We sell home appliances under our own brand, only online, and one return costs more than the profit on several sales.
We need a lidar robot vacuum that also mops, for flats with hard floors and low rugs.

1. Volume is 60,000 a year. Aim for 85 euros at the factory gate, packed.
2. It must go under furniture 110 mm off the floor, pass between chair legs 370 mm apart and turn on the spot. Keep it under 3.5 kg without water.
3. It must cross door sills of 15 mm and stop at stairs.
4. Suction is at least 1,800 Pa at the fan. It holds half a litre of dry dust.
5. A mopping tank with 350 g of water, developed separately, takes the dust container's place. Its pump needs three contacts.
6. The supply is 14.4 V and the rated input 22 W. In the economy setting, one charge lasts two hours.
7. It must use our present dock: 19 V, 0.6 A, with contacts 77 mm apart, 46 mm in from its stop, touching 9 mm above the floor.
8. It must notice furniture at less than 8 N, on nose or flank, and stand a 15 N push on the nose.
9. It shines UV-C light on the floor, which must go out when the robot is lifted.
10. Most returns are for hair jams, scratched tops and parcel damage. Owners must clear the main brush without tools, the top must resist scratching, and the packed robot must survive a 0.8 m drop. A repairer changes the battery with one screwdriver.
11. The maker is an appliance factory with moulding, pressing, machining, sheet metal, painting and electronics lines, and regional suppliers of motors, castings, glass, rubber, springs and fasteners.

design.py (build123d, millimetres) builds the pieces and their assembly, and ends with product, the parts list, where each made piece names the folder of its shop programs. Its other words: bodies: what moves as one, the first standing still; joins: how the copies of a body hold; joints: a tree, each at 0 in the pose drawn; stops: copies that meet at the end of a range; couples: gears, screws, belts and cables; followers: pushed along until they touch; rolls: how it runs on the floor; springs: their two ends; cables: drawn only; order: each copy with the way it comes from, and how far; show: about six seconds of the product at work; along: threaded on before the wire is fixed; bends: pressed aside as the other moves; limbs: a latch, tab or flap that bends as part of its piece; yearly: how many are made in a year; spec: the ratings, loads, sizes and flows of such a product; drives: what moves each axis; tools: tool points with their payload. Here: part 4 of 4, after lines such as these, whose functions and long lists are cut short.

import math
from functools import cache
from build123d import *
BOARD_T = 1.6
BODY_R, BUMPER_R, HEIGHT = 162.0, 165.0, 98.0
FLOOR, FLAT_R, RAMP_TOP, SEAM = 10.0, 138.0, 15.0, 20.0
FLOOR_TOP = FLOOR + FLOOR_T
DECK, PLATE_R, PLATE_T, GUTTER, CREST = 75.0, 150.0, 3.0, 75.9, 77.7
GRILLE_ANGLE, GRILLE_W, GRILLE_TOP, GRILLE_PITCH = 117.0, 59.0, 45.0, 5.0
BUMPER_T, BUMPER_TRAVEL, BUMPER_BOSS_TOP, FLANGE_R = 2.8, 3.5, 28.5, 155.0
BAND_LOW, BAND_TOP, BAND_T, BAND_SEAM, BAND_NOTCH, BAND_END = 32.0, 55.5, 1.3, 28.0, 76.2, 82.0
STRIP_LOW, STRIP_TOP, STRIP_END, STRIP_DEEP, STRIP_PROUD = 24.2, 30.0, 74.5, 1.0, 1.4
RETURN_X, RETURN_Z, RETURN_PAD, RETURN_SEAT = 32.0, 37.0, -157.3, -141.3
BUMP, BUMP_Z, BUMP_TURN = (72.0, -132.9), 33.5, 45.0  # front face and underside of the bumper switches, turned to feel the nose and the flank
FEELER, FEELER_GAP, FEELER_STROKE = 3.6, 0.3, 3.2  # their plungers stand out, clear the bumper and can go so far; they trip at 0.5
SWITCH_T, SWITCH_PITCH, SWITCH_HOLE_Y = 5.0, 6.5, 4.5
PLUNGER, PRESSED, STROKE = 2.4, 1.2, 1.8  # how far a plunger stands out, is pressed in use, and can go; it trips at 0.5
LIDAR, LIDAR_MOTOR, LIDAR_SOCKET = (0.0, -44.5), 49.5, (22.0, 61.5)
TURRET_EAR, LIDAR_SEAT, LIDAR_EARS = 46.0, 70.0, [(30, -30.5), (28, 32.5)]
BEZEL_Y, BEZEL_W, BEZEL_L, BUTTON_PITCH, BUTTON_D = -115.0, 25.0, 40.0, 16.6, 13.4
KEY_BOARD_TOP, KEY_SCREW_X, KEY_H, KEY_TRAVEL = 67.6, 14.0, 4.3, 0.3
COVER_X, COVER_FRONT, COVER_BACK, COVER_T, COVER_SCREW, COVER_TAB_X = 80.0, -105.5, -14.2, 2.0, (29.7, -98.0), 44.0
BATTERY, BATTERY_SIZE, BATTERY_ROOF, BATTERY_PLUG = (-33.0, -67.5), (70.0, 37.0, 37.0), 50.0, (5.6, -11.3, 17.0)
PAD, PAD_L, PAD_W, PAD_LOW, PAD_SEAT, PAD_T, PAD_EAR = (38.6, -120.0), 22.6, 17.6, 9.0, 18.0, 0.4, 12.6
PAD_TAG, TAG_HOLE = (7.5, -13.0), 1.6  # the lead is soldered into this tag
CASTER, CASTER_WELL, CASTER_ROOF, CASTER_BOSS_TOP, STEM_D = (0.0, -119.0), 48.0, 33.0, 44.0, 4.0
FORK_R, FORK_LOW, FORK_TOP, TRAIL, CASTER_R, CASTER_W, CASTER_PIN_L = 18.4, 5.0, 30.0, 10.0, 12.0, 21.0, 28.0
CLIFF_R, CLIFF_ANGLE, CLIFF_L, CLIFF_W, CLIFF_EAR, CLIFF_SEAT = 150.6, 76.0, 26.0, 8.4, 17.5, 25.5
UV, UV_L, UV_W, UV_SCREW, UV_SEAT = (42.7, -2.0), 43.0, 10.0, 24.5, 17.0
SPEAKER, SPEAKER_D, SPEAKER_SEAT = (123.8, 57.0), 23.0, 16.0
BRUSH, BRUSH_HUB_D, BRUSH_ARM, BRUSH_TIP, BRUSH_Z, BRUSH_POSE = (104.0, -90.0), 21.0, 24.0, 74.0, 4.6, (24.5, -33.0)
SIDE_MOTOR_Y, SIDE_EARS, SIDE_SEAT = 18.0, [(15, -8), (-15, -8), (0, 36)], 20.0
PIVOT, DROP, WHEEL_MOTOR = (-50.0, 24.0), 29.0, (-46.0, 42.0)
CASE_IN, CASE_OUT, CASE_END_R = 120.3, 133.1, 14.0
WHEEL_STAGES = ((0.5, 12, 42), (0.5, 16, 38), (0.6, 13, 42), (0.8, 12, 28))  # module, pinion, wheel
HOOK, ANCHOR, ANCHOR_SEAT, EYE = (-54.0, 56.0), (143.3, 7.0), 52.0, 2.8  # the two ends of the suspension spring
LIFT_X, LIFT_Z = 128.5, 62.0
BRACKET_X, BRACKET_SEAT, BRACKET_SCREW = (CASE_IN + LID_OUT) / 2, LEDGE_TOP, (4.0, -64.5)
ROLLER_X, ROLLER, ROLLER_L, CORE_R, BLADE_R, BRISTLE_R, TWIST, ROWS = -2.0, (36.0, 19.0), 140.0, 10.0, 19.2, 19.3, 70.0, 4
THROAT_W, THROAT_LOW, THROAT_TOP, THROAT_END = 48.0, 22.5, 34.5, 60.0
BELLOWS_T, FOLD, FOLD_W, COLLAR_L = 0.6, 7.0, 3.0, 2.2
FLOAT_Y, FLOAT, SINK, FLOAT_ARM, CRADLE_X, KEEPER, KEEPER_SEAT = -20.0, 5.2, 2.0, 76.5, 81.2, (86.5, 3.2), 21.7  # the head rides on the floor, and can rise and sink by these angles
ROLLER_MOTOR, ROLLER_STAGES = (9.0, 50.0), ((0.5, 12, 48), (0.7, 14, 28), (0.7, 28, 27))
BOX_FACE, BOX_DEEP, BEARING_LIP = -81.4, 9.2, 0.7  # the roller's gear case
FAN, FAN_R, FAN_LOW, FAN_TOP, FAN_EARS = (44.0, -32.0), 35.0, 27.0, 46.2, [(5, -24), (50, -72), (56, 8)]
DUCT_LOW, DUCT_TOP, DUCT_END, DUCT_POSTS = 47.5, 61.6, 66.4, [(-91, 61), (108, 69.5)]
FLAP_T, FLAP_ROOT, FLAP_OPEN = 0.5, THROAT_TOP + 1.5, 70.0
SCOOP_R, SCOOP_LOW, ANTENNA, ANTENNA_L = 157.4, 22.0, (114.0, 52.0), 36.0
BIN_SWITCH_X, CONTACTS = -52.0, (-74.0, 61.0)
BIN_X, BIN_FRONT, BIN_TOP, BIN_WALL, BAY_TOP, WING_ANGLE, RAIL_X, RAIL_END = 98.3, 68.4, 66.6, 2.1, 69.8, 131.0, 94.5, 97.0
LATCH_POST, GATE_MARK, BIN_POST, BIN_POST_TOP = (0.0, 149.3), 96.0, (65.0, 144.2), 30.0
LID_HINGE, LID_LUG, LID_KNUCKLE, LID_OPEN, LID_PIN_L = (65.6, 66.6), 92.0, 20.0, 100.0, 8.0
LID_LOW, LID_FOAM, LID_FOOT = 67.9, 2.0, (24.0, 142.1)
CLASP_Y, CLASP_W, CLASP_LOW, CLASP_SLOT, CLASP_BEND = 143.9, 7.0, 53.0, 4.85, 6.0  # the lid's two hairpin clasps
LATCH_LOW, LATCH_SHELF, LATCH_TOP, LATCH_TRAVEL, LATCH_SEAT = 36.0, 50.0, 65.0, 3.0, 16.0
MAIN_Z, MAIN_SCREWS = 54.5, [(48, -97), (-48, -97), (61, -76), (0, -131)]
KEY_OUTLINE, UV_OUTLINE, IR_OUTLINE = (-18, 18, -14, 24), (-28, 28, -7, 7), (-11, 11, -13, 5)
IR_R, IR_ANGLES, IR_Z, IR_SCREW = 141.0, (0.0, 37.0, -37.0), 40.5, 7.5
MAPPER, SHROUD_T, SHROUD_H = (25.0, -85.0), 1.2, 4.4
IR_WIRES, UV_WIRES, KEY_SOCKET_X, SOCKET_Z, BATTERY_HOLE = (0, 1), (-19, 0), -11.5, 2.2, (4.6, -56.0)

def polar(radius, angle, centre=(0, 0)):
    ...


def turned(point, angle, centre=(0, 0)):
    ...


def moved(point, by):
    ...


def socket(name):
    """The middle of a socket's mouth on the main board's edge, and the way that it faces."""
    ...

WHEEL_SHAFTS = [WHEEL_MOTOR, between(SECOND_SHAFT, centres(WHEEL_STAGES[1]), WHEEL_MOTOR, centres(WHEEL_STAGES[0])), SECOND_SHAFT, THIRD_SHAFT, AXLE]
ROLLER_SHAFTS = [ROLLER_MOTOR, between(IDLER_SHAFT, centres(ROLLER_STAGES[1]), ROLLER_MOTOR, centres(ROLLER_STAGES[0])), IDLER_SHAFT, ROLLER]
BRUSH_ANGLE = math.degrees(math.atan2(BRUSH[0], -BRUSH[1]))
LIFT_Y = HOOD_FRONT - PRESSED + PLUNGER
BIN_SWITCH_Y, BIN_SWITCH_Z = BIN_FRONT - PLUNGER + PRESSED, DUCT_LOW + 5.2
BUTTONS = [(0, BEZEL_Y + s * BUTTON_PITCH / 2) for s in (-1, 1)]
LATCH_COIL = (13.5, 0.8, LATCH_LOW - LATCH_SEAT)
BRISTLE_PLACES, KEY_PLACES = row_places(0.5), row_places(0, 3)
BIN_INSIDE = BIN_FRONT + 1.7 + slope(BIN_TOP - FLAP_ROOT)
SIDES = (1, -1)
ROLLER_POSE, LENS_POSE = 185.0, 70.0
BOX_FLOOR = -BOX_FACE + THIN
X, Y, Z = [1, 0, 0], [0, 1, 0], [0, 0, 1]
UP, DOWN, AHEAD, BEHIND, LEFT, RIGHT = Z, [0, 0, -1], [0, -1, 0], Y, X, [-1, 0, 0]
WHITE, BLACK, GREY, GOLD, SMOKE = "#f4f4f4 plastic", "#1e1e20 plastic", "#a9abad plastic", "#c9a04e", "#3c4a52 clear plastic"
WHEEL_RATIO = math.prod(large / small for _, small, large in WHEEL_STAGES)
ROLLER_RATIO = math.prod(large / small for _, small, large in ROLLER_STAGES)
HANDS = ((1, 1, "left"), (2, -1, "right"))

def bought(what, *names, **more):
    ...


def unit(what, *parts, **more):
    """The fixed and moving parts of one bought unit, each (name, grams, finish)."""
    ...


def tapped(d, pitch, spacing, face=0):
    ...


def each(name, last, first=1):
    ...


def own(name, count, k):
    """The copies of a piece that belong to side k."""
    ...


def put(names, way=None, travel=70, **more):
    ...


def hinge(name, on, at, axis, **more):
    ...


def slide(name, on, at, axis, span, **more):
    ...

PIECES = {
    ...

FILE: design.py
    **bought("spring pin connector 3 way 1 A", "Tank contacts", finish=BLACK, grams=1),
    **bought("HEPA filter H11, pleated", "HEPA filter", finish="white paper", grams=16),
    **bought("nylon bristle tuft, set 12 degrees down", "Tuft", material="PA6", finish=GOLD + " plastic", grams=0.5, flexible=True),
    **bought("nylon bristle tuft with its anchor staple", "Bristle", material="PA6", finish=BLACK, grams=0.05, flexible=True),
    **bought("round drive belt 1.5 mm", "Lidar belt", material="rubber NBR", finish="#c8501e rubber", grams=0.6),
    **bought("sintered bronze bush 5 x 8 x 2.5", "Inner bush", material="sintered bronze", finish="bronze", grams=0.5),
    **bought("sintered bronze bush 4 x 8 x 2.5", "Outer bush", material="sintered bronze", finish="bronze", grams=0.6),
    **bought("self-adhesive antenna 2.4 GHz, with 1.13 mm coaxial lead and U.FL plug", "Antenna", finish=BLACK, grams=1.5),
    **bought("BEARING 623", "Idle inner ring", "Idle outer ring"),
    **unit("ball bearing 6700-2RS 10 x 15 x 4", ("Drive inner ring", 0.8, "steel"), ("Drive outer ring", 1.1, "steel")),
    **unit("DC motor 370, 12 V 0.35 A 5000 rpm 4.3 mN m, with knurled shaft and Hall encoder", ("Wheel motor", 57, "zinc steel"), ("Wheel rotor", 3, "steel")),
    **unit("DC motor 385, 14.4 V 0.8 A 9500 rpm 8 mN m, with knurled shaft", ("Roller motor", 77, "zinc steel"), ("Roller rotor", 1.2, "steel")),
    **unit("side brush gear motor 12 V 0.15 A, 50:1, 150 rpm", ("Side gearmotor", 50, "#3a3a3c plastic"), ("Side shaft", 4, WHITE)),
    **unit("brushless fan motor with volute 14.4 V 15 W 2000 Pa, with driver, PWM input and speed output", ("Fan", 115, BLACK), ("Impeller", 45, WHITE)),
    **unit("triangulation lidar 5 V 1 W, class 1, with ball bearing, tooth ring and inductive supply", ("Lidar base", 70, BLACK), ("Lidar head", 82, "#101010 plastic")),
    **unit("DC motor 300, 5 V 0.1 A 1700 rpm, with pulley", ("Lidar motor", 24, "zinc steel"), ("Lidar pulley", 1, BLACK)),
    **unit("long-stroke subminiature microswitch 30 V 0.1 A, 0.3 N", ("Lift switch", 0.6, BLACK), ("Lift plunger", 0.1, "red plastic"), ("Bin switch", 0.6, BLACK), ("Bin plunger", 0.1, "red plastic")),
    **unit("detector switch 30 V 0.1 A, 0.3 N, 3.2 mm travel", ("Bumper switch", 0.6, BLACK), ("Bumper plunger", 0.1, "red plastic")),
    **unit("tactile switch 6 x 6 x 4.3, 24 V 50 mA", ("Key switch", 0.2, "steel"), ("Key stem", 0.05, BLACK)),
    **bought("TAPPING 2.2x6.5", "Pad screw", "Cliff screw", "UV screw", "Turret screw", "Lidar screw", "Button screw", "Gearmotor screw", "Brush screw", "Keeper screw",
             "Mount screw", "Box screw", "Fan screw", "Duct screw", "Contact screw", "Eye screw"),
    **bought("TAPPING 2.2x6.5", "Cover screw", "Scraper screw", finish="blackened steel"),
    **bought("TAPPING 2.2x9.5", "Switch screw", "Case screw", "Lift screw", "Infrared screw", "Bracket screw"),
    **bought("TAPPING 2.2x9.5", "Rim screw", finish="blackened steel"),
    **bought("ISO7089 M2.5", "Eye washer"),
    **bought("TAPPING 2.9x9.5", "Board screw", "Housing screw"),
    **bought("TAPPING 2.9x13", "Shell screw", finish="blackened steel"),
    # The motor screws carry a thread-locking patch
    **bought("ISO7045 M3x5", "Wheel motor screw"),
    **bought("ISO7045 M2.5x5", "Roller motor screw"),
    **bought("ISO7045 M2x4", "Lidar motor screw"),
    **bought("ISO2338 2x10", "Box pin"), **bought("ISO2338 2x14", "Gear pin"), **bought("ISO2338 2x16", "Third pin"),
}
PIECES["Wheel motor"]["threads"], PIECES["Roller motor"]["threads"], PIECES["Lidar motor"]["threads"] = tapped(3, 0.5, 17), tapped(2.5, 0.45, 16), tapped(2, 0.4, 17, 64)

WINDOWS = ["Front window-1", "Left window-1", "Right window-1"]
ROLLER_TUFTS = each("Bristle", len(BRISTLE_PLACES))
CLASPS = {"left clasp": LID_FOOT[0], "right clasp": -LID_FOOT[0]}
BODIES = {
    "frame": ["Chassis-1"],
    "bumper": ["Bumper-1", *WINDOWS, "Buffer strip-1", "Bumper rim-1", *each("Rim screw", 6)],
    "caster swivel": ["Caster fork-1", "Caster stem-1", "Caster pin-1"], "caster roller": ["Caster roller-1"],
    "roller float": ["Roller housing-1", "Roller gear case-1", "Roller gear lid-1", *each("Mount screw", 2), *each("Box screw", 3), "Roller motor-1", *each("Roller motor screw", 2), *each("Box pin", 2),
                     "Drive outer ring-1", "Idle outer ring-1", "Bearing holder-1", "Roller guard-1", "Scraper-1", "Scraper bar-1", *each("Scraper screw", 4)],
    "main roller": ["Roller core-1", "Roller blade-1", *ROLLER_TUFTS, "Drive cap-1", "Idle cap-1", "Roller pin-1", "Idle inner ring-1", "Drive inner ring-1", "Roller drive gear-1"],
    "roller idler": ["Roller idler-1"], "roller first gear": ["Roller first gear-1"], "roller rotor": ["Roller rotor-1", "Roller pinion-1"],
    "lidar": ["Lidar head-1"], "lidar rotor": ["Lidar pulley-1"], "fan": ["Impeller-1"],
    "power button": ["Button-1", "Key stem-1"], "home button": ["Button-2", "Key stem-2"],
    "bin": ["Bin-1", "Outlet gasket-1", "Mouth gasket-1", "Bin flap-1", *each("Lid pin", 2), "Latch cover-1", "Latch spring-1"],
    "bin lid": ["Bin lid-1", "Lid gasket-1", "Outlet gasket-2", "HEPA filter-1", "Filter foam-1", "Filter screen-1"],
    "latch": ["Latch-1"], "bin switch": ["Bin plunger-1"],
}
# Before the lids go on, the pins and teeth of all three gear cases get a synthetic PTFE grease that is safe on ABS
JOINS = [
    *[[window, "Bumper-1", "glue"] for window in WINDOWS], ["Buffer strip-1", "Bumper-1", "glue"], ["Grille-1", "Top shell-1", "glue"], ["Top plate-1", "Top shell-1", "glue"],
    ["Bezel-1", "Top shell-1", "glue"], ["Turret cap-1", "Turret guard-1", "glue"], ["Speaker-1", "Chassis-1", "glue"],
    ["Caster stem-1", "Caster fork-1", "press"], ["Caster pin-1", "Caster fork-1", "press"], ["Duct lid-1", "Air duct-1", "weld"], ["Fan gasket-1", "Fan-1", "glue"],
    ["Throat seal-1", "Air duct-1", "glue"], ["Exhaust scoop-1", "Air duct-1", "weld"], ["Antenna-1", "Duct lid-1", "glue"], ["Roller guard-1", "Roller housing-1", "snap"], ["Roller pinion-1", "Roller rotor-1", "press"],
    ["Drive outer ring-1", "Roller gear case-1", "press"], ["Drive inner ring-1", "Roller drive gear-1", "press"], ["Idle outer ring-1", "Bearing holder-1", "press"],
    ["Idle inner ring-1", "Roller pin-1", "press"], ["Idle cap-1", "Roller pin-1", "overmould"], ["Drive cap-1", "Roller core-1", "glue"], ["Idle cap-1", "Roller core-1", "glue"],
    ["Roller blade-1", "Roller core-1", "overmould"], *[[tuft, "Roller core-1", "press"] for tuft in ROLLER_TUFTS], ["Latch cover-1", "Bin-1", "weld"],
    ["Outlet gasket-1", "Bin-1", "glue"], ["Outlet gasket-2", "Bin lid-1", "glue"], ["Lid gasket-1", "Bin lid-1", "glue"], ["Filter screen-1", "Bin lid-1", "snap"],
    ["Mouth gasket-1", "Bin-1", "glue"], ["Bin flap-1", "Bin-1", "glue"],
]
JOINTS = [
    slide("bumper", "frame", (0, RETURN_PAD, RETURN_Z), Y, [0, BUMPER_TRAVEL]),  # it also floats 1 to each side, which drives that side back and trips its switch; only the stroke is a joint
    hinge("caster swivel", "frame", (*CASTER, CASTER_ROOF), Z), hinge("caster roller", "caster swivel", (0, CASTER[1] + TRAIL, CASTER_R), X),
    hinge("roller float", "frame", (0, FLOAT_Y, ROLLER[1]), X, range=[-SINK, FLOAT], lifted=True), hinge("main roller", "roller float", (ROLLER_X, *ROLLER), X),
    *[hinge(name, "roller float", (-BOX_FLOOR - 4, *shaft), X) for name, shaft in zip(("roller rotor", "roller first gear", "roller idler"), ROLLER_SHAFTS)],
    hinge("lidar", "frame", (*LIDAR, LIDAR_SEAT), Z), hinge("lidar rotor", "frame", (*moved(LIDAR, (0, LIDAR_MOTOR)), LIDAR_SEAT), Z), hinge("fan", "frame", (*FAN, FAN_LOW), Z),
    *[slide(name, "frame", (*spot, DECK), Z, [-KEY_TRAVEL, 0]) for name, spot in zip(("power button", "home button"), BUTTONS)],
    slide("bin", "frame", (0, 100, FLOOR_TOP), Y, [0, 110], comes_out=True, after={"latch": -LATCH_TRAVEL}),
    hinge("bin lid", "bin", (0, *LID_HINGE), X, range=[0, LID_OPEN], after={"latch": -LATCH_TRAVEL, "bin": 110, **dict.fromkeys(CLASPS, CLASP_BEND)}, holds_by=["Bin lid-1", "Latch cover-1"]),
    slide("latch", "bin", (*LATCH_POST, LATCH_SHELF), Z, [-LATCH_TRAVEL, 0]),
    slide("bin switch", "frame", (BIN_SWITCH_X, BIN_SWITCH_Y, BIN_SWITCH_Z + 2.5), Y, [PRESSED - STROKE, PRESSED]),
]
LIMBS = [
    *[{"name": name, "of": "Bin lid-1", "box": [[x - CLASP_W / 2 - 1, CLASP_Y + 2, CLASP_LOW + 1.6], [x + CLASP_W / 2 + 1, CLASP_Y + 7, BAY_TOP]], "at": [x, CLASP_Y + 3, CLASP_LOW + 1.6], "axis": X, "range": [0, CLASP_BEND]}
      for name, x in CLASPS.items()],
    {"name": "bin flap", "of": "Bin flap-1", "box": [[-THROAT_W, 0, -1], [THROAT_W, FLAP_ROOT, 1]], "at": [ROLLER_X, BIN_INSIDE + FLAP_T / 2, FLAP_ROOT], "axis": X, "range": [0, FLAP_OPEN]},
]
STOPS = [
    {"joint": "bumper", "at": 0, "between": ["Bumper rim-1", "Chassis-1"]}, {"joint": "bumper", "at": BUMPER_TRAVEL, "between": ["Bumper rim-1", "Chassis-1"]},
    {"joint": "roller float", "at": -SINK, "between": ["Roller housing-1", "Chassis-1"]}, {"joint": "roller float", "at": FLOAT, "between": ["Roller housing-1", "Air duct-1"]},
    {"joint": "latch", "at": 0, "between": ["Latch-1", "Latch cover-1"]}, {"joint": "latch", "at": -LATCH_TRAVEL, "between": ["Latch-1", "Bin-1"]},
    {"joint": "bin lid", "at": 0, "between": ["Bin lid-1", "Latch cover-1"]}, {"joint": "bin lid", "at": LID_OPEN, "between": ["Bin lid-1", "Bin-1"]},
]
COUPLES = [
    *[{"follows": follows, "drive": drive, "ratio": -large / small, "between": pair} for follows, drive, (_, small, large), pair in zip(
        ("roller rotor", "roller first gear", "roller idler"), ("roller first gear", "roller idler", "main roller"), ROLLER_STAGES,
        (["Roller pinion-1", "Roller first gear-1"], ["Roller first gear-1", "Roller idler-1"], ["Roller idler-1", "Roller drive gear-1"]))][::-1],
    {"follows": "lidar rotor", "drive": "lidar", "between": ["Lidar pulley-1", "Lidar head-1"], "belt": "Lidar belt-1"},
]
FOLLOWERS = [{"joint": "bin switch", "between": ["Bin plunger-1", "Bin-1"], "toward": 1}]
SPRINGS = [{"copy": "Latch spring-1", "from": ["bin", [*LATCH_POST, LATCH_SEAT]], "to": ["latch", [*LATCH_POST, LATCH_SEAT + LATCH_COIL[2]]]}]
DRIVES = [
    {"joint": "main roller", "by": ["Roller motor-1", "Roller rotor-1"], "rated": 0.05, "peak": 0.25, "speed": round(6 * 9500 / ROLLER_RATIO)},
    {"joint": "lidar", "by": ["Lidar motor-1", "Lidar pulley-1"], "rated": 0.003, "peak": 0.01, "speed": 1980},
    {"joint": "fan", "by": ["Fan-1", "Impeller-1"], "rated": 0.007, "peak": 0.012, "speed": 90000},
]
SUBASSEMBLIES = []
for k, s, hand in HANDS:
    out, inward = [s, 0, 0], [-s, 0, 0]
    case, lid, housing = (f"{hand.title()} {name}-1" for name in ("gear case", "gear lid", "wheel housing"))
    arm, wheel = f"{hand} suspension", f"{hand} wheel"
    train = [f"{hand} {name}" for name in ("rotor", "first gear", "second gear", "third gear")] + [wheel]
    pins = [*own("Gear pin", 2, k), f"Third pin-{k}"]
    gears = [f"{name}-{k}" for name in ("Pinion", "First gear", "Second gear", "Third gear", "Output gear")]
    BODIES |= {arm: [case, lid, *own("Case screw", 3, k), f"Wheel motor-{k}", *own("Wheel motor screw", 2, k), *pins, f"Inner bush-{k}", f"Outer bush-{k}", f"Eye washer-{k}", f"Eye screw-{k}"],
               wheel: [f"Wheel-{k}", f"Tyre-{k}", f"Axle-{k}", gears[4]], train[0]: [f"Wheel rotor-{k}", gears[0]], **{body: [copy] for body, copy in zip(train[1:4], gears[1:4])},
               f"{hand} brush": [f"Side shaft-{k}", f"Brush hub-{k}", *own("Tuft", 3, k), f"Brush screw-{k}"],
               f"{hand} lift switch": [f"Lift plunger-{k}"], f"{hand} bumper switch": [f"Bumper plunger-{k}"]}
    JOINS += [[f"Inner bush-{k}", case, "press"], [f"Outer bush-{k}", lid, "press"], *[[pin, case, "press"] for pin in pins], [gears[0], f"Wheel rotor-{k}", "press"],
              [gears[4], f"Axle-{k}", "press"], [f"Wheel-{k}", f"Axle-{k}", "overmould"], [f"Tyre-{k}", f"Wheel-{k}", "overmould"], [f"Pivot pin-{k}", f"Pivot bracket-{k}", "press"],
              *[[f"Brush hub-{k}", tuft, "overmould"] for tuft in own("Tuft", 3, k)], [f"UV window-{k}", "Chassis-1", "glue"], [f"Key switch-{k}", "Button board-1", "solder"],
              [f"Box pin-{k}", "Roller gear case-1", "press"], [f"Lid pin-{k}", "Bin-1", "press"]]
    JOINTS += [hinge(arm, "frame", (s * BRACKET_X, *PIVOT), X, range=[-DROP, 0], lifted=True), *[hinge(name, arm, (s * BRACKET_X, *shaft), X) for name, shaft in zip(train, WHEEL_SHAFTS)],
               hinge(f"{hand} brush", "frame", (s * BRUSH[0], BRUSH[1], SIDE_SEAT), Z),
               slide(f"{hand} lift switch", "frame", (s * LIFT_X, LIFT_Y, LIFT_Z + 2.5), Y, [0, STROKE]), slide(f"{hand} bumper switch", "frame", (s * BUMP[0], BUMP[1], BUMP_Z + 2.5), [*turned((0, 1), s * BUMP_TURN), 0], [0, FEELER_STROKE])]
    STOPS += [{"joint": arm, "at": at, "between": [case, housing]} for at in (0, -DROP)]
    COUPLES += [{"follows": train[n], "drive": train[n + 1], "ratio": -large / small, "between": gears[n:n + 2]} for n, (_, small, large) in enumerate(WHEEL_STAGES)][::-1]
    FOLLOWERS += [{"joint": f"{hand} lift switch", "between": [f"Lift plunger-{k}", case], "toward": -1}, {"joint": f"{hand} bumper switch", "between": [f"Bumper plunger-{k}", "Bumper-1"], "toward": -1}]
    SPRINGS += [{"copy": f"Wheel spring-{k}", "from": [arm, [s * ANCHOR[0], HOOK[0] + EYE, HOOK[1]]], "to": ["frame", [s * ANCHOR[0], ANCHOR[1] - EYE, HOOK[1]]]},
                {"copy": f"Bumper spring-{k}", "from": ["bumper", [s * RETURN_X, RETURN_PAD, RETURN_Z]], "to": ["frame", [s * RETURN_X, RETURN_SEAT, RETURN_Z]]}]
    DRIVES += [{"joint": wheel, "by": [f"Wheel motor-{k}", f"Wheel rotor-{k}"], "rated": 0.2, "peak": 0.8, "speed": round(6 * 5000 / WHEEL_RATIO)},
               {"joint": f"{hand} brush", "by": [f"Side gearmotor-{k}", f"Side shaft-{k}"], "rated": 0.04, "peak": 0.15, "speed": 900}]
    SUBASSEMBLIES += [
        {"group": f"{hand} tyred wheel", "steps": [put(f"Axle-{k}"), put(f"Wheel-{k}", inward, 20), put(f"Tyre-{k}", inward, 25)]},
        {"group": f"{hand} lid", "steps": [put(lid), put(f"Outer bush-{k}", inward, 10)]},
        {"group": f"{hand} drive", "steps": [
            put(case), put(f"Inner bush-{k}", inward, 15), put(pins, out, 20), put([f"Wheel motor-{k}", f"Wheel rotor-{k}"], inward, 20), put(own("Wheel motor screw", 2, k), out, 20),
            put(gears[0], out, 20), put(gears[1], out, 20), put(gears[2], out, 20), put(f"@{hand} tyred wheel", inward, 50), put(gears[4], out, 20),
            put(gears[3], out, 20), put(f"@{hand} lid", out, 10), put(own("Case screw", 3, k), out, 20),
            put(f"Eye washer-{k}", out, 10), put(f"Eye screw-{k}", out, 15), put(f"Pivot bracket-{k}", DOWN, 20), put(f"Pivot pin-{k}", out, 30)]},
        {"group": f"{hand} housing", "steps": [put(housing), put([f"Lift switch-{k}", f"Lift plunger-{k}"], UP, 15), put(f"Eye washer-{k + 2}", UP, 20), put([f"Lift screw-{k}", f"Eye screw-{k + 2}"], UP, 20)]},
        {"group": f"{hand} side brush", "steps": [put(own("Tuft", 3, k)), put(f"Brush hub-{k}", UP, 10)]},
    ]

ORDER = [
    *SUBASSEMBLIES,
    {"group": "caster", "steps": [put("Caster fork-1"), put("Caster roller-1", DOWN, 30), put("Caster pin-1", LEFT, 40)]},
    {"group": "roller drive", "steps": [
        put("Roller gear case-1"), put(["Drive inner ring-1", "Drive outer ring-1"], RIGHT, 20), put(each("Box pin", 2), RIGHT, 15), put(["Roller motor-1", "Roller rotor-1"], LEFT, 15),
        put(each("Roller motor screw", 2), RIGHT, 15), put("Roller pinion-1", RIGHT, 15), put("Roller drive gear-1", RIGHT, 20)]},
    {"group": "roller module", "steps": [
        put("Roller housing-1"), put("@roller drive", RIGHT, 50), put(each("Mount screw", 2), RIGHT, 20),
        put("Roller first gear-1", RIGHT, 15), put("Roller idler-1", RIGHT, 15), put("Roller gear lid-1", RIGHT, 10), put(each("Box screw", 3), RIGHT, 15)]},
    {"group": "idle bearing", "steps": [put("Bearing holder-1"), put(["Idle inner ring-1", "Idle outer ring-1"], RIGHT, 10)]},
    {"group": "idle end", "steps": [put("Roller pin-1"), put("Idle cap-1", RIGHT, 15)]},
    {"group": "roller", "steps": [
        put("Roller core-1"), put("Roller blade-1", LEFT, ROLLER_L),
        *[put(ROLLER_TUFTS[n:n + 2], [0, *turned((1, 0), ROLLER_POSE + BRISTLE_PLACES[n][0])], 15) for n in range(0, len(ROLLER_TUFTS), 2)],
        put("Drive cap-1", RIGHT, 15), put("@idle end", LEFT, 15), put("@idle bearing", LEFT, 15)]},
    {"group": "guard", "steps": [put("Roller guard-1"), put("Scraper-1", UP, 25), put("Scraper bar-1", UP, 20), put(each("Scraper screw", 4), DOWN, 15)]},
    {"group": "duct", "steps": [
        put("Air duct-1"), put("Duct lid-1", UP, 10), put("Exhaust scoop-1", DOWN, 15), put("Throat seal-1", AHEAD, 15), put("Antenna-1", UP, 10),
        put(["Bin switch-1", "Bin plunger-1"], UP, 15), put("Tank contacts-1", UP, 15), put(["Switch screw-3", *each("Contact screw", 2)], UP, 20)]},
    {"group": "keys", "steps": [put("Button board-1"), put(["Key switch-1", "Key stem-1"], UP, 10), put(["Key switch-2", "Key stem-2"], UP, 10)]},
    {"group": "scanner", "steps": [put(["Lidar base-1", "Lidar head-1"]), put(["Lidar motor-1", "Lidar pulley-1"], DOWN, 30), put(each("Lidar motor screw", 2), UP, 15), put("Lidar belt-1", in_place="wound")]},

    {"group": "shell", "steps": [
        put("Top shell-1"), put("Grille-1", DOWN, 30), put("@keys", DOWN, 60), put(each("Button screw", 2), DOWN, 60), put("@scanner", DOWN, 80), put(each("Lidar screw", 4), DOWN, 60)]},
    {"group": "front", "steps": [
        put("Bumper-1"), *[put(window, [*polar(1, s * (BAND_NOTCH + BAND_END) / 2), 0], 15) for window, s in zip(WINDOWS[1:], SIDES)], put(WINDOWS[0], AHEAD, 10),
        put("Buffer strip-1", AHEAD, 20), put(each("Bumper spring", 2), BEHIND, 20)]},
    {"group": "filter lid", "steps": [put("Bin lid-1"), put("Lid gasket-1", DOWN, 40), put("Outlet gasket-2", AHEAD, 10), put("HEPA filter-1", DOWN, 20), put("Filter foam-1", DOWN, 20), put("Filter screen-1", DOWN, 20)]},
    {"group": "dust bin", "steps": [
        put("Bin-1"), put("Bin flap-1", path=[[0, 10, 0], [0, 0, 60]]), put(["Outlet gasket-1", "Mouth gasket-1"], AHEAD, 10), put("Latch spring-1", UP), put("Latch-1", UP, 40), put("Latch cover-1", UP, 15),
        put("@filter lid", UP, 45), put("Lid pin-1", LEFT, 15), put("Lid pin-2", RIGHT, 15)]},
    put("Chassis-1"), put(each("UV window", 2), DOWN, 15), put([*each("Charging pad", 2), *each("Cliff sensor", 3), *each("UV board", 2), "Speaker-1"], UP),
    put([*each("Pad screw", 4), *each("Cliff screw", 3), *each("UV screw", 4)], UP), put("@caster", DOWN, 40), put("Caster stem-1", UP),
    put("@left drive", UP, 80), put("@right drive", UP, 80), put(each("Bracket screw", 4), UP), put("@left housing", UP), put("@right housing", UP), put(each("Housing screw", 6), UP),
    put(each("Wheel spring", 2), UP, 30), put("@roller module", UP, 80), put(each("Pivot keeper", 2), UP), put(each("Keeper screw", 2), UP),
    *[put([f"Side gearmotor-{k}", f"Side shaft-{k}"], UP) for k in (1, 2)], put(each("Gearmotor screw", 6), UP),
    put(["Fan-1", "Impeller-1"], UP), put(each("Fan screw", 3), UP), put("Fan gasket-1", UP, 40), put("@duct", path=[[0, COLLAR_L + 0.6, 0], [0, 0, 60]]), put(each("Duct screw", 4), UP, 40),
    *[put([f"Bumper switch-{k}", f"Bumper plunger-{k}"], UP, 50) for k in (1, 2)], put(each("Switch screw", 2), UP, 50),
    put(each("Infrared board", 3), UP, 40), put(each("Infrared shroud", 3), UP, 40), put(each("Infrared screw", 3), UP, 40),
    put("Main board-1", UP, 30), put(each("Board screw", 4), UP, 30), put("@dust bin", BEHIND, 110), put("@shell", UP), put(each("Shell screw", 6), DOWN),
    put("Turret guard-1", UP, 35), put(each("Turret screw", 2), UP, 40), put("Turret cap-1", UP, 10),
    put(each("Button", 2), UP, 15), put("Bezel-1", UP, 15), put("Top plate-1", UP, 30), put("@front", AHEAD, 180), put("Bumper rim-1", DOWN, 25), put(each("Rim screw", 6), DOWN, 30),
    put("Battery-1", DOWN, 55), put("Battery cover-1", path=[[0, -1, -0.4], [0, 0, -30]], turn={"at": [0, COVER_BACK, FLOOR], "axis": X, "angle": 25}), put(each("Cover screw", 2), DOWN, 25),
    put("@roller", path=[[4.3, 0, 0], [0, 0, -45]]), put("@guard", DOWN, 30), put("@left side brush", DOWN, 15), put("@right side brush", DOWN, 15), put(each("Brush screw", 2), DOWN, 15),
]


def lead(d, colours, *corners, end_on="frame", free=0):
    """Cores side by side, in the order of their socket's pins, through rounded corners; the last corners, as many as free, hang loose toward a moving body."""
    spots, cores = [Vector(*c) for c in corners], colours.split()
    ways = [(b - a).normalized() for a, b in zip(spots, spots[1:])]
    beside, radius = Vector(Z).cross(ways[0]), (2.8 + len(cores) / 2) * d
    stations = [("frame", spots[0], ways[0], beside)]
    for k, (spot, come, go) in enumerate(zip(spots[1:], ways, ways[1:])):
        back, after = radius * math.tan(math.radians(come.get_angle(go)) / 2), beside.rotate(Axis((0, 0, 0), come.cross(go)), come.get_angle(go))
        if k < len(ways) - 1 - free:
            stations += [("frame", spot - come * back, come, beside), ("frame", spot + go * back, go, after)]
        beside = after
    stations.append((end_on, spots[-1], ways[-1], beside))
    through = lambda shift: [[body, [round(v, 2) for v in at + across * shift], [round(v, 3) for v in way]] for body, at, way, across in stations]
    return [{"d": d, "finish": f"{colour} rubber", "through": through((n - (len(cores) - 1) / 2) * (d + 0.05))} for n, colour in enumerate(cores)]


def plugged(name, out, aside=0.0):
    """The first two corners of a lead that leaves one of the main board's sockets."""
    mouth, facing = socket(name)
    return [(*moved(mouth, turned((reach, aside), facing)), MAIN_Z + BOARD_T + SOCKET_Z) for reach in (0, out)]


def down_to(x, y, z, drop):
    return [(x, y, z + drop), (x, y, z)]


def side_leads(s, hand):
    at = lambda *corners: [(s * x, y, z) for x, y, z in corners]
    motor_x, switch, lift_z = CASE_IN - 35.4, moved(BUMP, turned((0, 8.5), BUMP_TURN)), LIFT_Z + SWITCH_T / 2
    cliff = moved(polar(CLIFF_R, CLIFF_ANGLE), turned((-CLIFF_L / 2, 0), CLIFF_ANGLE))
    can = moved(BRUSH, turned((6, SIDE_MOTOR_Y - 6), BRUSH_ANGLE))
    return [
        *lead(1.0, "red black yellow blue green white", *plugged(f"{hand} wheel", 26, -2), *at((108, -56, 65), (motor_x, WHEEL_MOTOR[0], 65), (motor_x, WHEEL_MOTOR[0], WHEEL_MOTOR[1] + 9.8)), end_on=f"{hand} suspension", free=1),
        *lead(0.9, "white black", *plugged(f"{hand} wheel", 38, 6), *at((138, -57, lift_z), (138, -13, lift_z), (LIFT_X, -13, lift_z), (LIFT_X, LIFT_Y + 9.5, lift_z))),
        *lead(0.9, "red black yellow", *plugged(f"{hand} cliff", 12), *at((80, -113, 62), (102, -92, 60), (124, -72, 46), (*moved(cliff, turned((-17, 0), CLIFF_ANGLE)), CLIFF_SEAT + 4), (*cliff, CLIFF_SEAT + 4))),
        *lead(1.0, "red black" if s > 0 else "black red", *plugged(f"{hand} brush", 12), *at((88, -95, 52), *down_to(*can, 40, 10))),
        *lead(0.9, "white black", *plugged(f"{hand} bumper", 9), *at((72, -112, 53), *down_to(*switch, BUMP_Z + SWITCH_T / 2 + 0.3, 12))),
        *lead(0.8, "red black blue green white", *plugged(f"{hand} infrared", 14), *at(*down_to(*turned(moved(IR_WIRES, (0, -IR_R)), IR_ANGLES[1]), IR_PLUG_Z, 9))),
        *lead(1.0, "red red" if s > 0 else "black black", *plugged(f"{hand} pad", 10), *at((38, -145, 49), *down_to(PAD[0] + s * PAD_TAG[0], PAD[1] + PAD_TAG[1], PAD_SEAT + PAD_T, 24))),
    ]


# Rails: the pack gives 14.4 V (12 to 16.8 V) through a 6 A plug, a slow 6.3 A fuse and the main MOSFET: 1.2 A in economy mode (17 W, 2 hours), 1.5 A in steady cleaning (22 W), 6 A in a jam.
#   The controller reads the pack's current across a shunt and holds the 22 W by slowing the fan, to 1,800 Pa and no further, and then the roller; without that limit the robot would draw 3 A.
#   The power button turns that MOSFET on and the controller holds it; switched off, the pack gives under 0.05 mA.
#   The pads bring 19 V, 0.6 A to a BQ24650 (16.8 V, 0.53 A, precharge, thermistor) and, through a diode, to the 5 V rail, so a flat robot wakes and charges by itself.
#   5 V, 1.2 A from a TPS5430: lidar (switched) and its motor, amplifier. 3.3 V, 0.5 A from an AMS1117: controller, radio, gyroscope, encoders, sensors.
# Wheel motors: a DRV8871 each, limited to 1.3 A; their 8-way plugs also carry the Hall encoders and the lift switches.
# Roller: a DRV8871, limited to the 3.4 A of its peak torque, with a shunt; two pins and two cores for each pole.
# Side brushes (0.15 A each): a MOSFET, a shunt that tells of a jam and a 0.2 A resettable fuse each. UV-C boards, lidar motor and infrared emitters: a MOSFET each.
#   The two gearmotors are alike; red and black change places in the right one's plug, so that both brushes sweep inward.
# Tank's pump: a high-side MOSFET and a resettable fuse, so the bare pins are dead unless it pumps. A diode lies across each motor.
# Fan: its own driver on 14.4 V, 1.1 A, with PWM in and speed out on a 4-way plug. Lidar: 6-way plug with its UART. Radio: a coaxial lead to the antenna.
# Cliff sensors, infrared boards, bumper, lift and bin switches and the two buttons go to the controller's inputs.
# Stop: on the power button, a lifted wheel or a cliff the controller turns every driver and the UV-C light off; without the bin it holds the fan off.
#   If it hangs, its watchdog lets the main MOSFET go.
# The plugs on the leads and the ties that hold them to the ribs are left off
ROLLER_TAGS = [(BOX_FACE + 41.5, ROLLER_MOTOR[0] + s * 10.85, ROLLER_MOTOR[1]) for s in (-1, 1)]
UV_TOP, BIN_LEAD_Z, KEY_LEAD_Z, IR_PLUG_Z = UV_SEAT + BOARD_T, BIN_SWITCH_Z + SWITCH_T / 2, KEY_BOARD_TOP + SOCKET_Z, IR_Z + BOARD_T + 4.3
PLUG_Y, PLUG_Z = BATTERY[1] + BATTERY_PLUG[1], BATTERY_ROOF - BATTERY_SIZE[2] + BATTERY_PLUG[2]
BATTERY_LOOP = [(-52.8, 55.5), (-52.8, 20), (-65.8, 20), (-65.8, 44), (PLUG_Y, 44), (PLUG_Y, PLUG_Z)]  # slack to draw the pack out and unplug it
LOOP_X = -72.0  # the lidar's leads run out to here and back: slack to plug them in while the shell is held 100 above its seat
CABLES = [
    *[cable for _, s, hand in HANDS for cable in side_leads(s, hand)],
    *lead(1.2, "red red white black black", *plugged("battery", 6.7), *[(BATTERY_HOLE[0], *corner) for corner in BATTERY_LOOP]),
    *lead(1.1, "red black blue yellow", *plugged("fan", 24), (FAN[0] - FAN_R + 4, FAN[1] - 2, FAN_TOP)),
    *lead(0.8, "red black green yellow", *plugged("lidar", 12, -1.2), (LOOP_X, -46, 65), (LOOP_X, -32, 65), (0, -32, LIDAR_SOCKET[1]), (0, LIDAR[1] + LIDAR_SOCKET[0], LIDAR_SOCKET[1])),
    *lead(0.8, "orange brown", *plugged("lidar", 16, 2.5), (-12, -42, 55), (LOOP_X, -42, 55), (LOOP_X, -32, 55), (-2, -32, 55), (-2, LIDAR[1] + LIDAR_MOTOR - 12, 55)),
    *lead(1.13, "black", (MAPPER[0] + 6, MAPPER[1] + 7, MAIN_Z + 5), (45, -70, MAIN_Z + 5), (70, -40, 65), (74, 30, 65), (88, ANTENNA[1], DUCT_TOP + 2.8), (ANTENNA[0] - ANTENNA_L / 2 + 2, ANTENNA[1], DUCT_TOP + 2.8)),
    *lead(0.9, "red black", *plugged("left UV", 24), (-9, -10, 44), (8, 0, 30), *down_to(UV[0] + UV_WIRES[0], UV[1], UV_TOP, 6)),
    *lead(0.9, "red black", *plugged("right UV", 24), (-20, -14, 47), *down_to(-UV[0] - UV_WIRES[0], UV[1], UV_TOP, 18)),
    *[core for k, (colour, tag) in enumerate(zip(("black", "red"), ROLLER_TAGS[::-1]))
      for core in lead(1.2, f"{colour} {colour}", *plugged("roller", 34 + 3 * k, 4 * k - 2), (-28 - 3 * k, -18 + 3 * k, 53), (-28 - 3 * k, *tag[1:]), tag, end_on="roller float", free=1)],
    *lead(0.9, "black white", *plugged("bin", 26, 2), (-35, -16, 62), (-27, 31, 61), (BIN_SWITCH_X, 45, BIN_LEAD_Z), (BIN_SWITCH_X, BIN_SWITCH_Y - 9.5, BIN_LEAD_Z)),
    *lead(0.9, "red black yellow", *plugged("bin", 14, -1.5), (-37.5, -14.5, 63.5), (-32, 27, 63.5), (CONTACTS[0], 43, BIN_LEAD_Z), (CONTACTS[0], CONTACTS[1] - 3, BIN_LEAD_Z)),
    *lead(0.8, "red black", *plugged("speaker", 5), (79, -30, 66), (80, 28, 66), (130, 30, 66), (141, 36, 56), (141, 36, SPEAKER_SEAT + 4.5), (136, SPEAKER[1] - 3, SPEAKER_SEAT + 4.5), (SPEAKER[0] + 6, SPEAKER[1], SPEAKER_SEAT + 4.5)),
    *lead(0.9, "red black yellow", *plugged("front cliff", 12), (-22, -CLIFF_R, CLIFF_SEAT + 4), (-CLIFF_L / 2, -CLIFF_R, CLIFF_SEAT + 4)),
    *lead(0.8, "red black blue green white", *plugged("front infrared", 14), (0, -150, 57), *down_to(0, IR_WIRES[1] - IR_R, IR_PLUG_Z, 6.5)),
    *lead(0.8, "black white grey red", *plugged("buttons", 10), (KEY_SOCKET_X, -146, KEY_LEAD_Z), (KEY_SOCKET_X, BEZEL_Y + KEY_OUTLINE[2], KEY_LEAD_Z)),
]


def cleaning(turns):
    return {"left wheel": 360 * turns, "right wheel": 360 * turns, "left brush": -720 * turns, "right brush": 720 * turns, "main roller": 1800 * turns, "lidar": 1440 * turns, "fan": 3600 * turns}


product = {
    "name": "Lidar robot vacuum and mop", "yearly": 60000,
    "pieces": PIECES, "bodies": BODIES, "joins": JOINS, "joints": JOINTS, "limbs": LIMBS, "stops": STOPS, "couples": COUPLES, "followers": FOLLOWERS, "springs": SPRINGS, "drives": DRIVES, "cables": CABLES, "order": ORDER,
    "rolls": {"along": AHEAD, "wheels": [["left wheel", "Tyre-1"], ["right wheel", "Tyre-2"], ["caster roller", "Caster roller-1"]], "driven_by": "left wheel"},  # both wheels drive, and steer by their difference
    "bends": [["Throat seal-1", copy] for copy in ("Roller housing-1", "Scraper bar-1", *each("Scraper screw", 2))],
    "tools": [{"on": "Bin-1", "at": [0, 105, 30], "payload_kg": 0.35}],  # the water of the mopping container, which takes the bin's place, rests on its cloth and isn't drawn
    "show": [
        {"move": {"power button": -KEY_TRAVEL}, "seconds": 0.3}, {"move": {"power button": 0}, "seconds": 0.2},
        {"move": cleaning(1.5), "seconds": 3, "steady": True}, {"move": {"bumper": BUMPER_TRAVEL}, "seconds": 0.3},
        {"move": {**cleaning(2.25), "left wheel": 270, "right wheel": 270, "bumper": 0}, "seconds": 1.6, "steady": True},
        {"move": {"latch": -LATCH_TRAVEL}, "seconds": 0.3}, {"move": {"bin": 30}, "seconds": 0.8},
    ],
    "spec": {
        "size": [None, None, HEIGHT], "grams": 3100, "volts": 14.4, "watts": 22, "run_hours": 2,  # rated input; the two hours are those of the economy mode
        "flows": [{"of": "air", "in": [ROLLER_X, THROAT_END - 4, (THROAT_LOW + THROAT_TOP) / 2], "out": [*polar(SCOOP_R - 6, GRILLE_ANGLE - 6), GRILLE_TOP - 10], "open": {"bin flap": FLAP_OPEN}, "bore": 10}],
        "loads": [{"on": "Bumper-1", "newtons": 15, "way": BEHIND, "at": [0, -BUMPER_R, STRIP_TOP]}],
    },
}
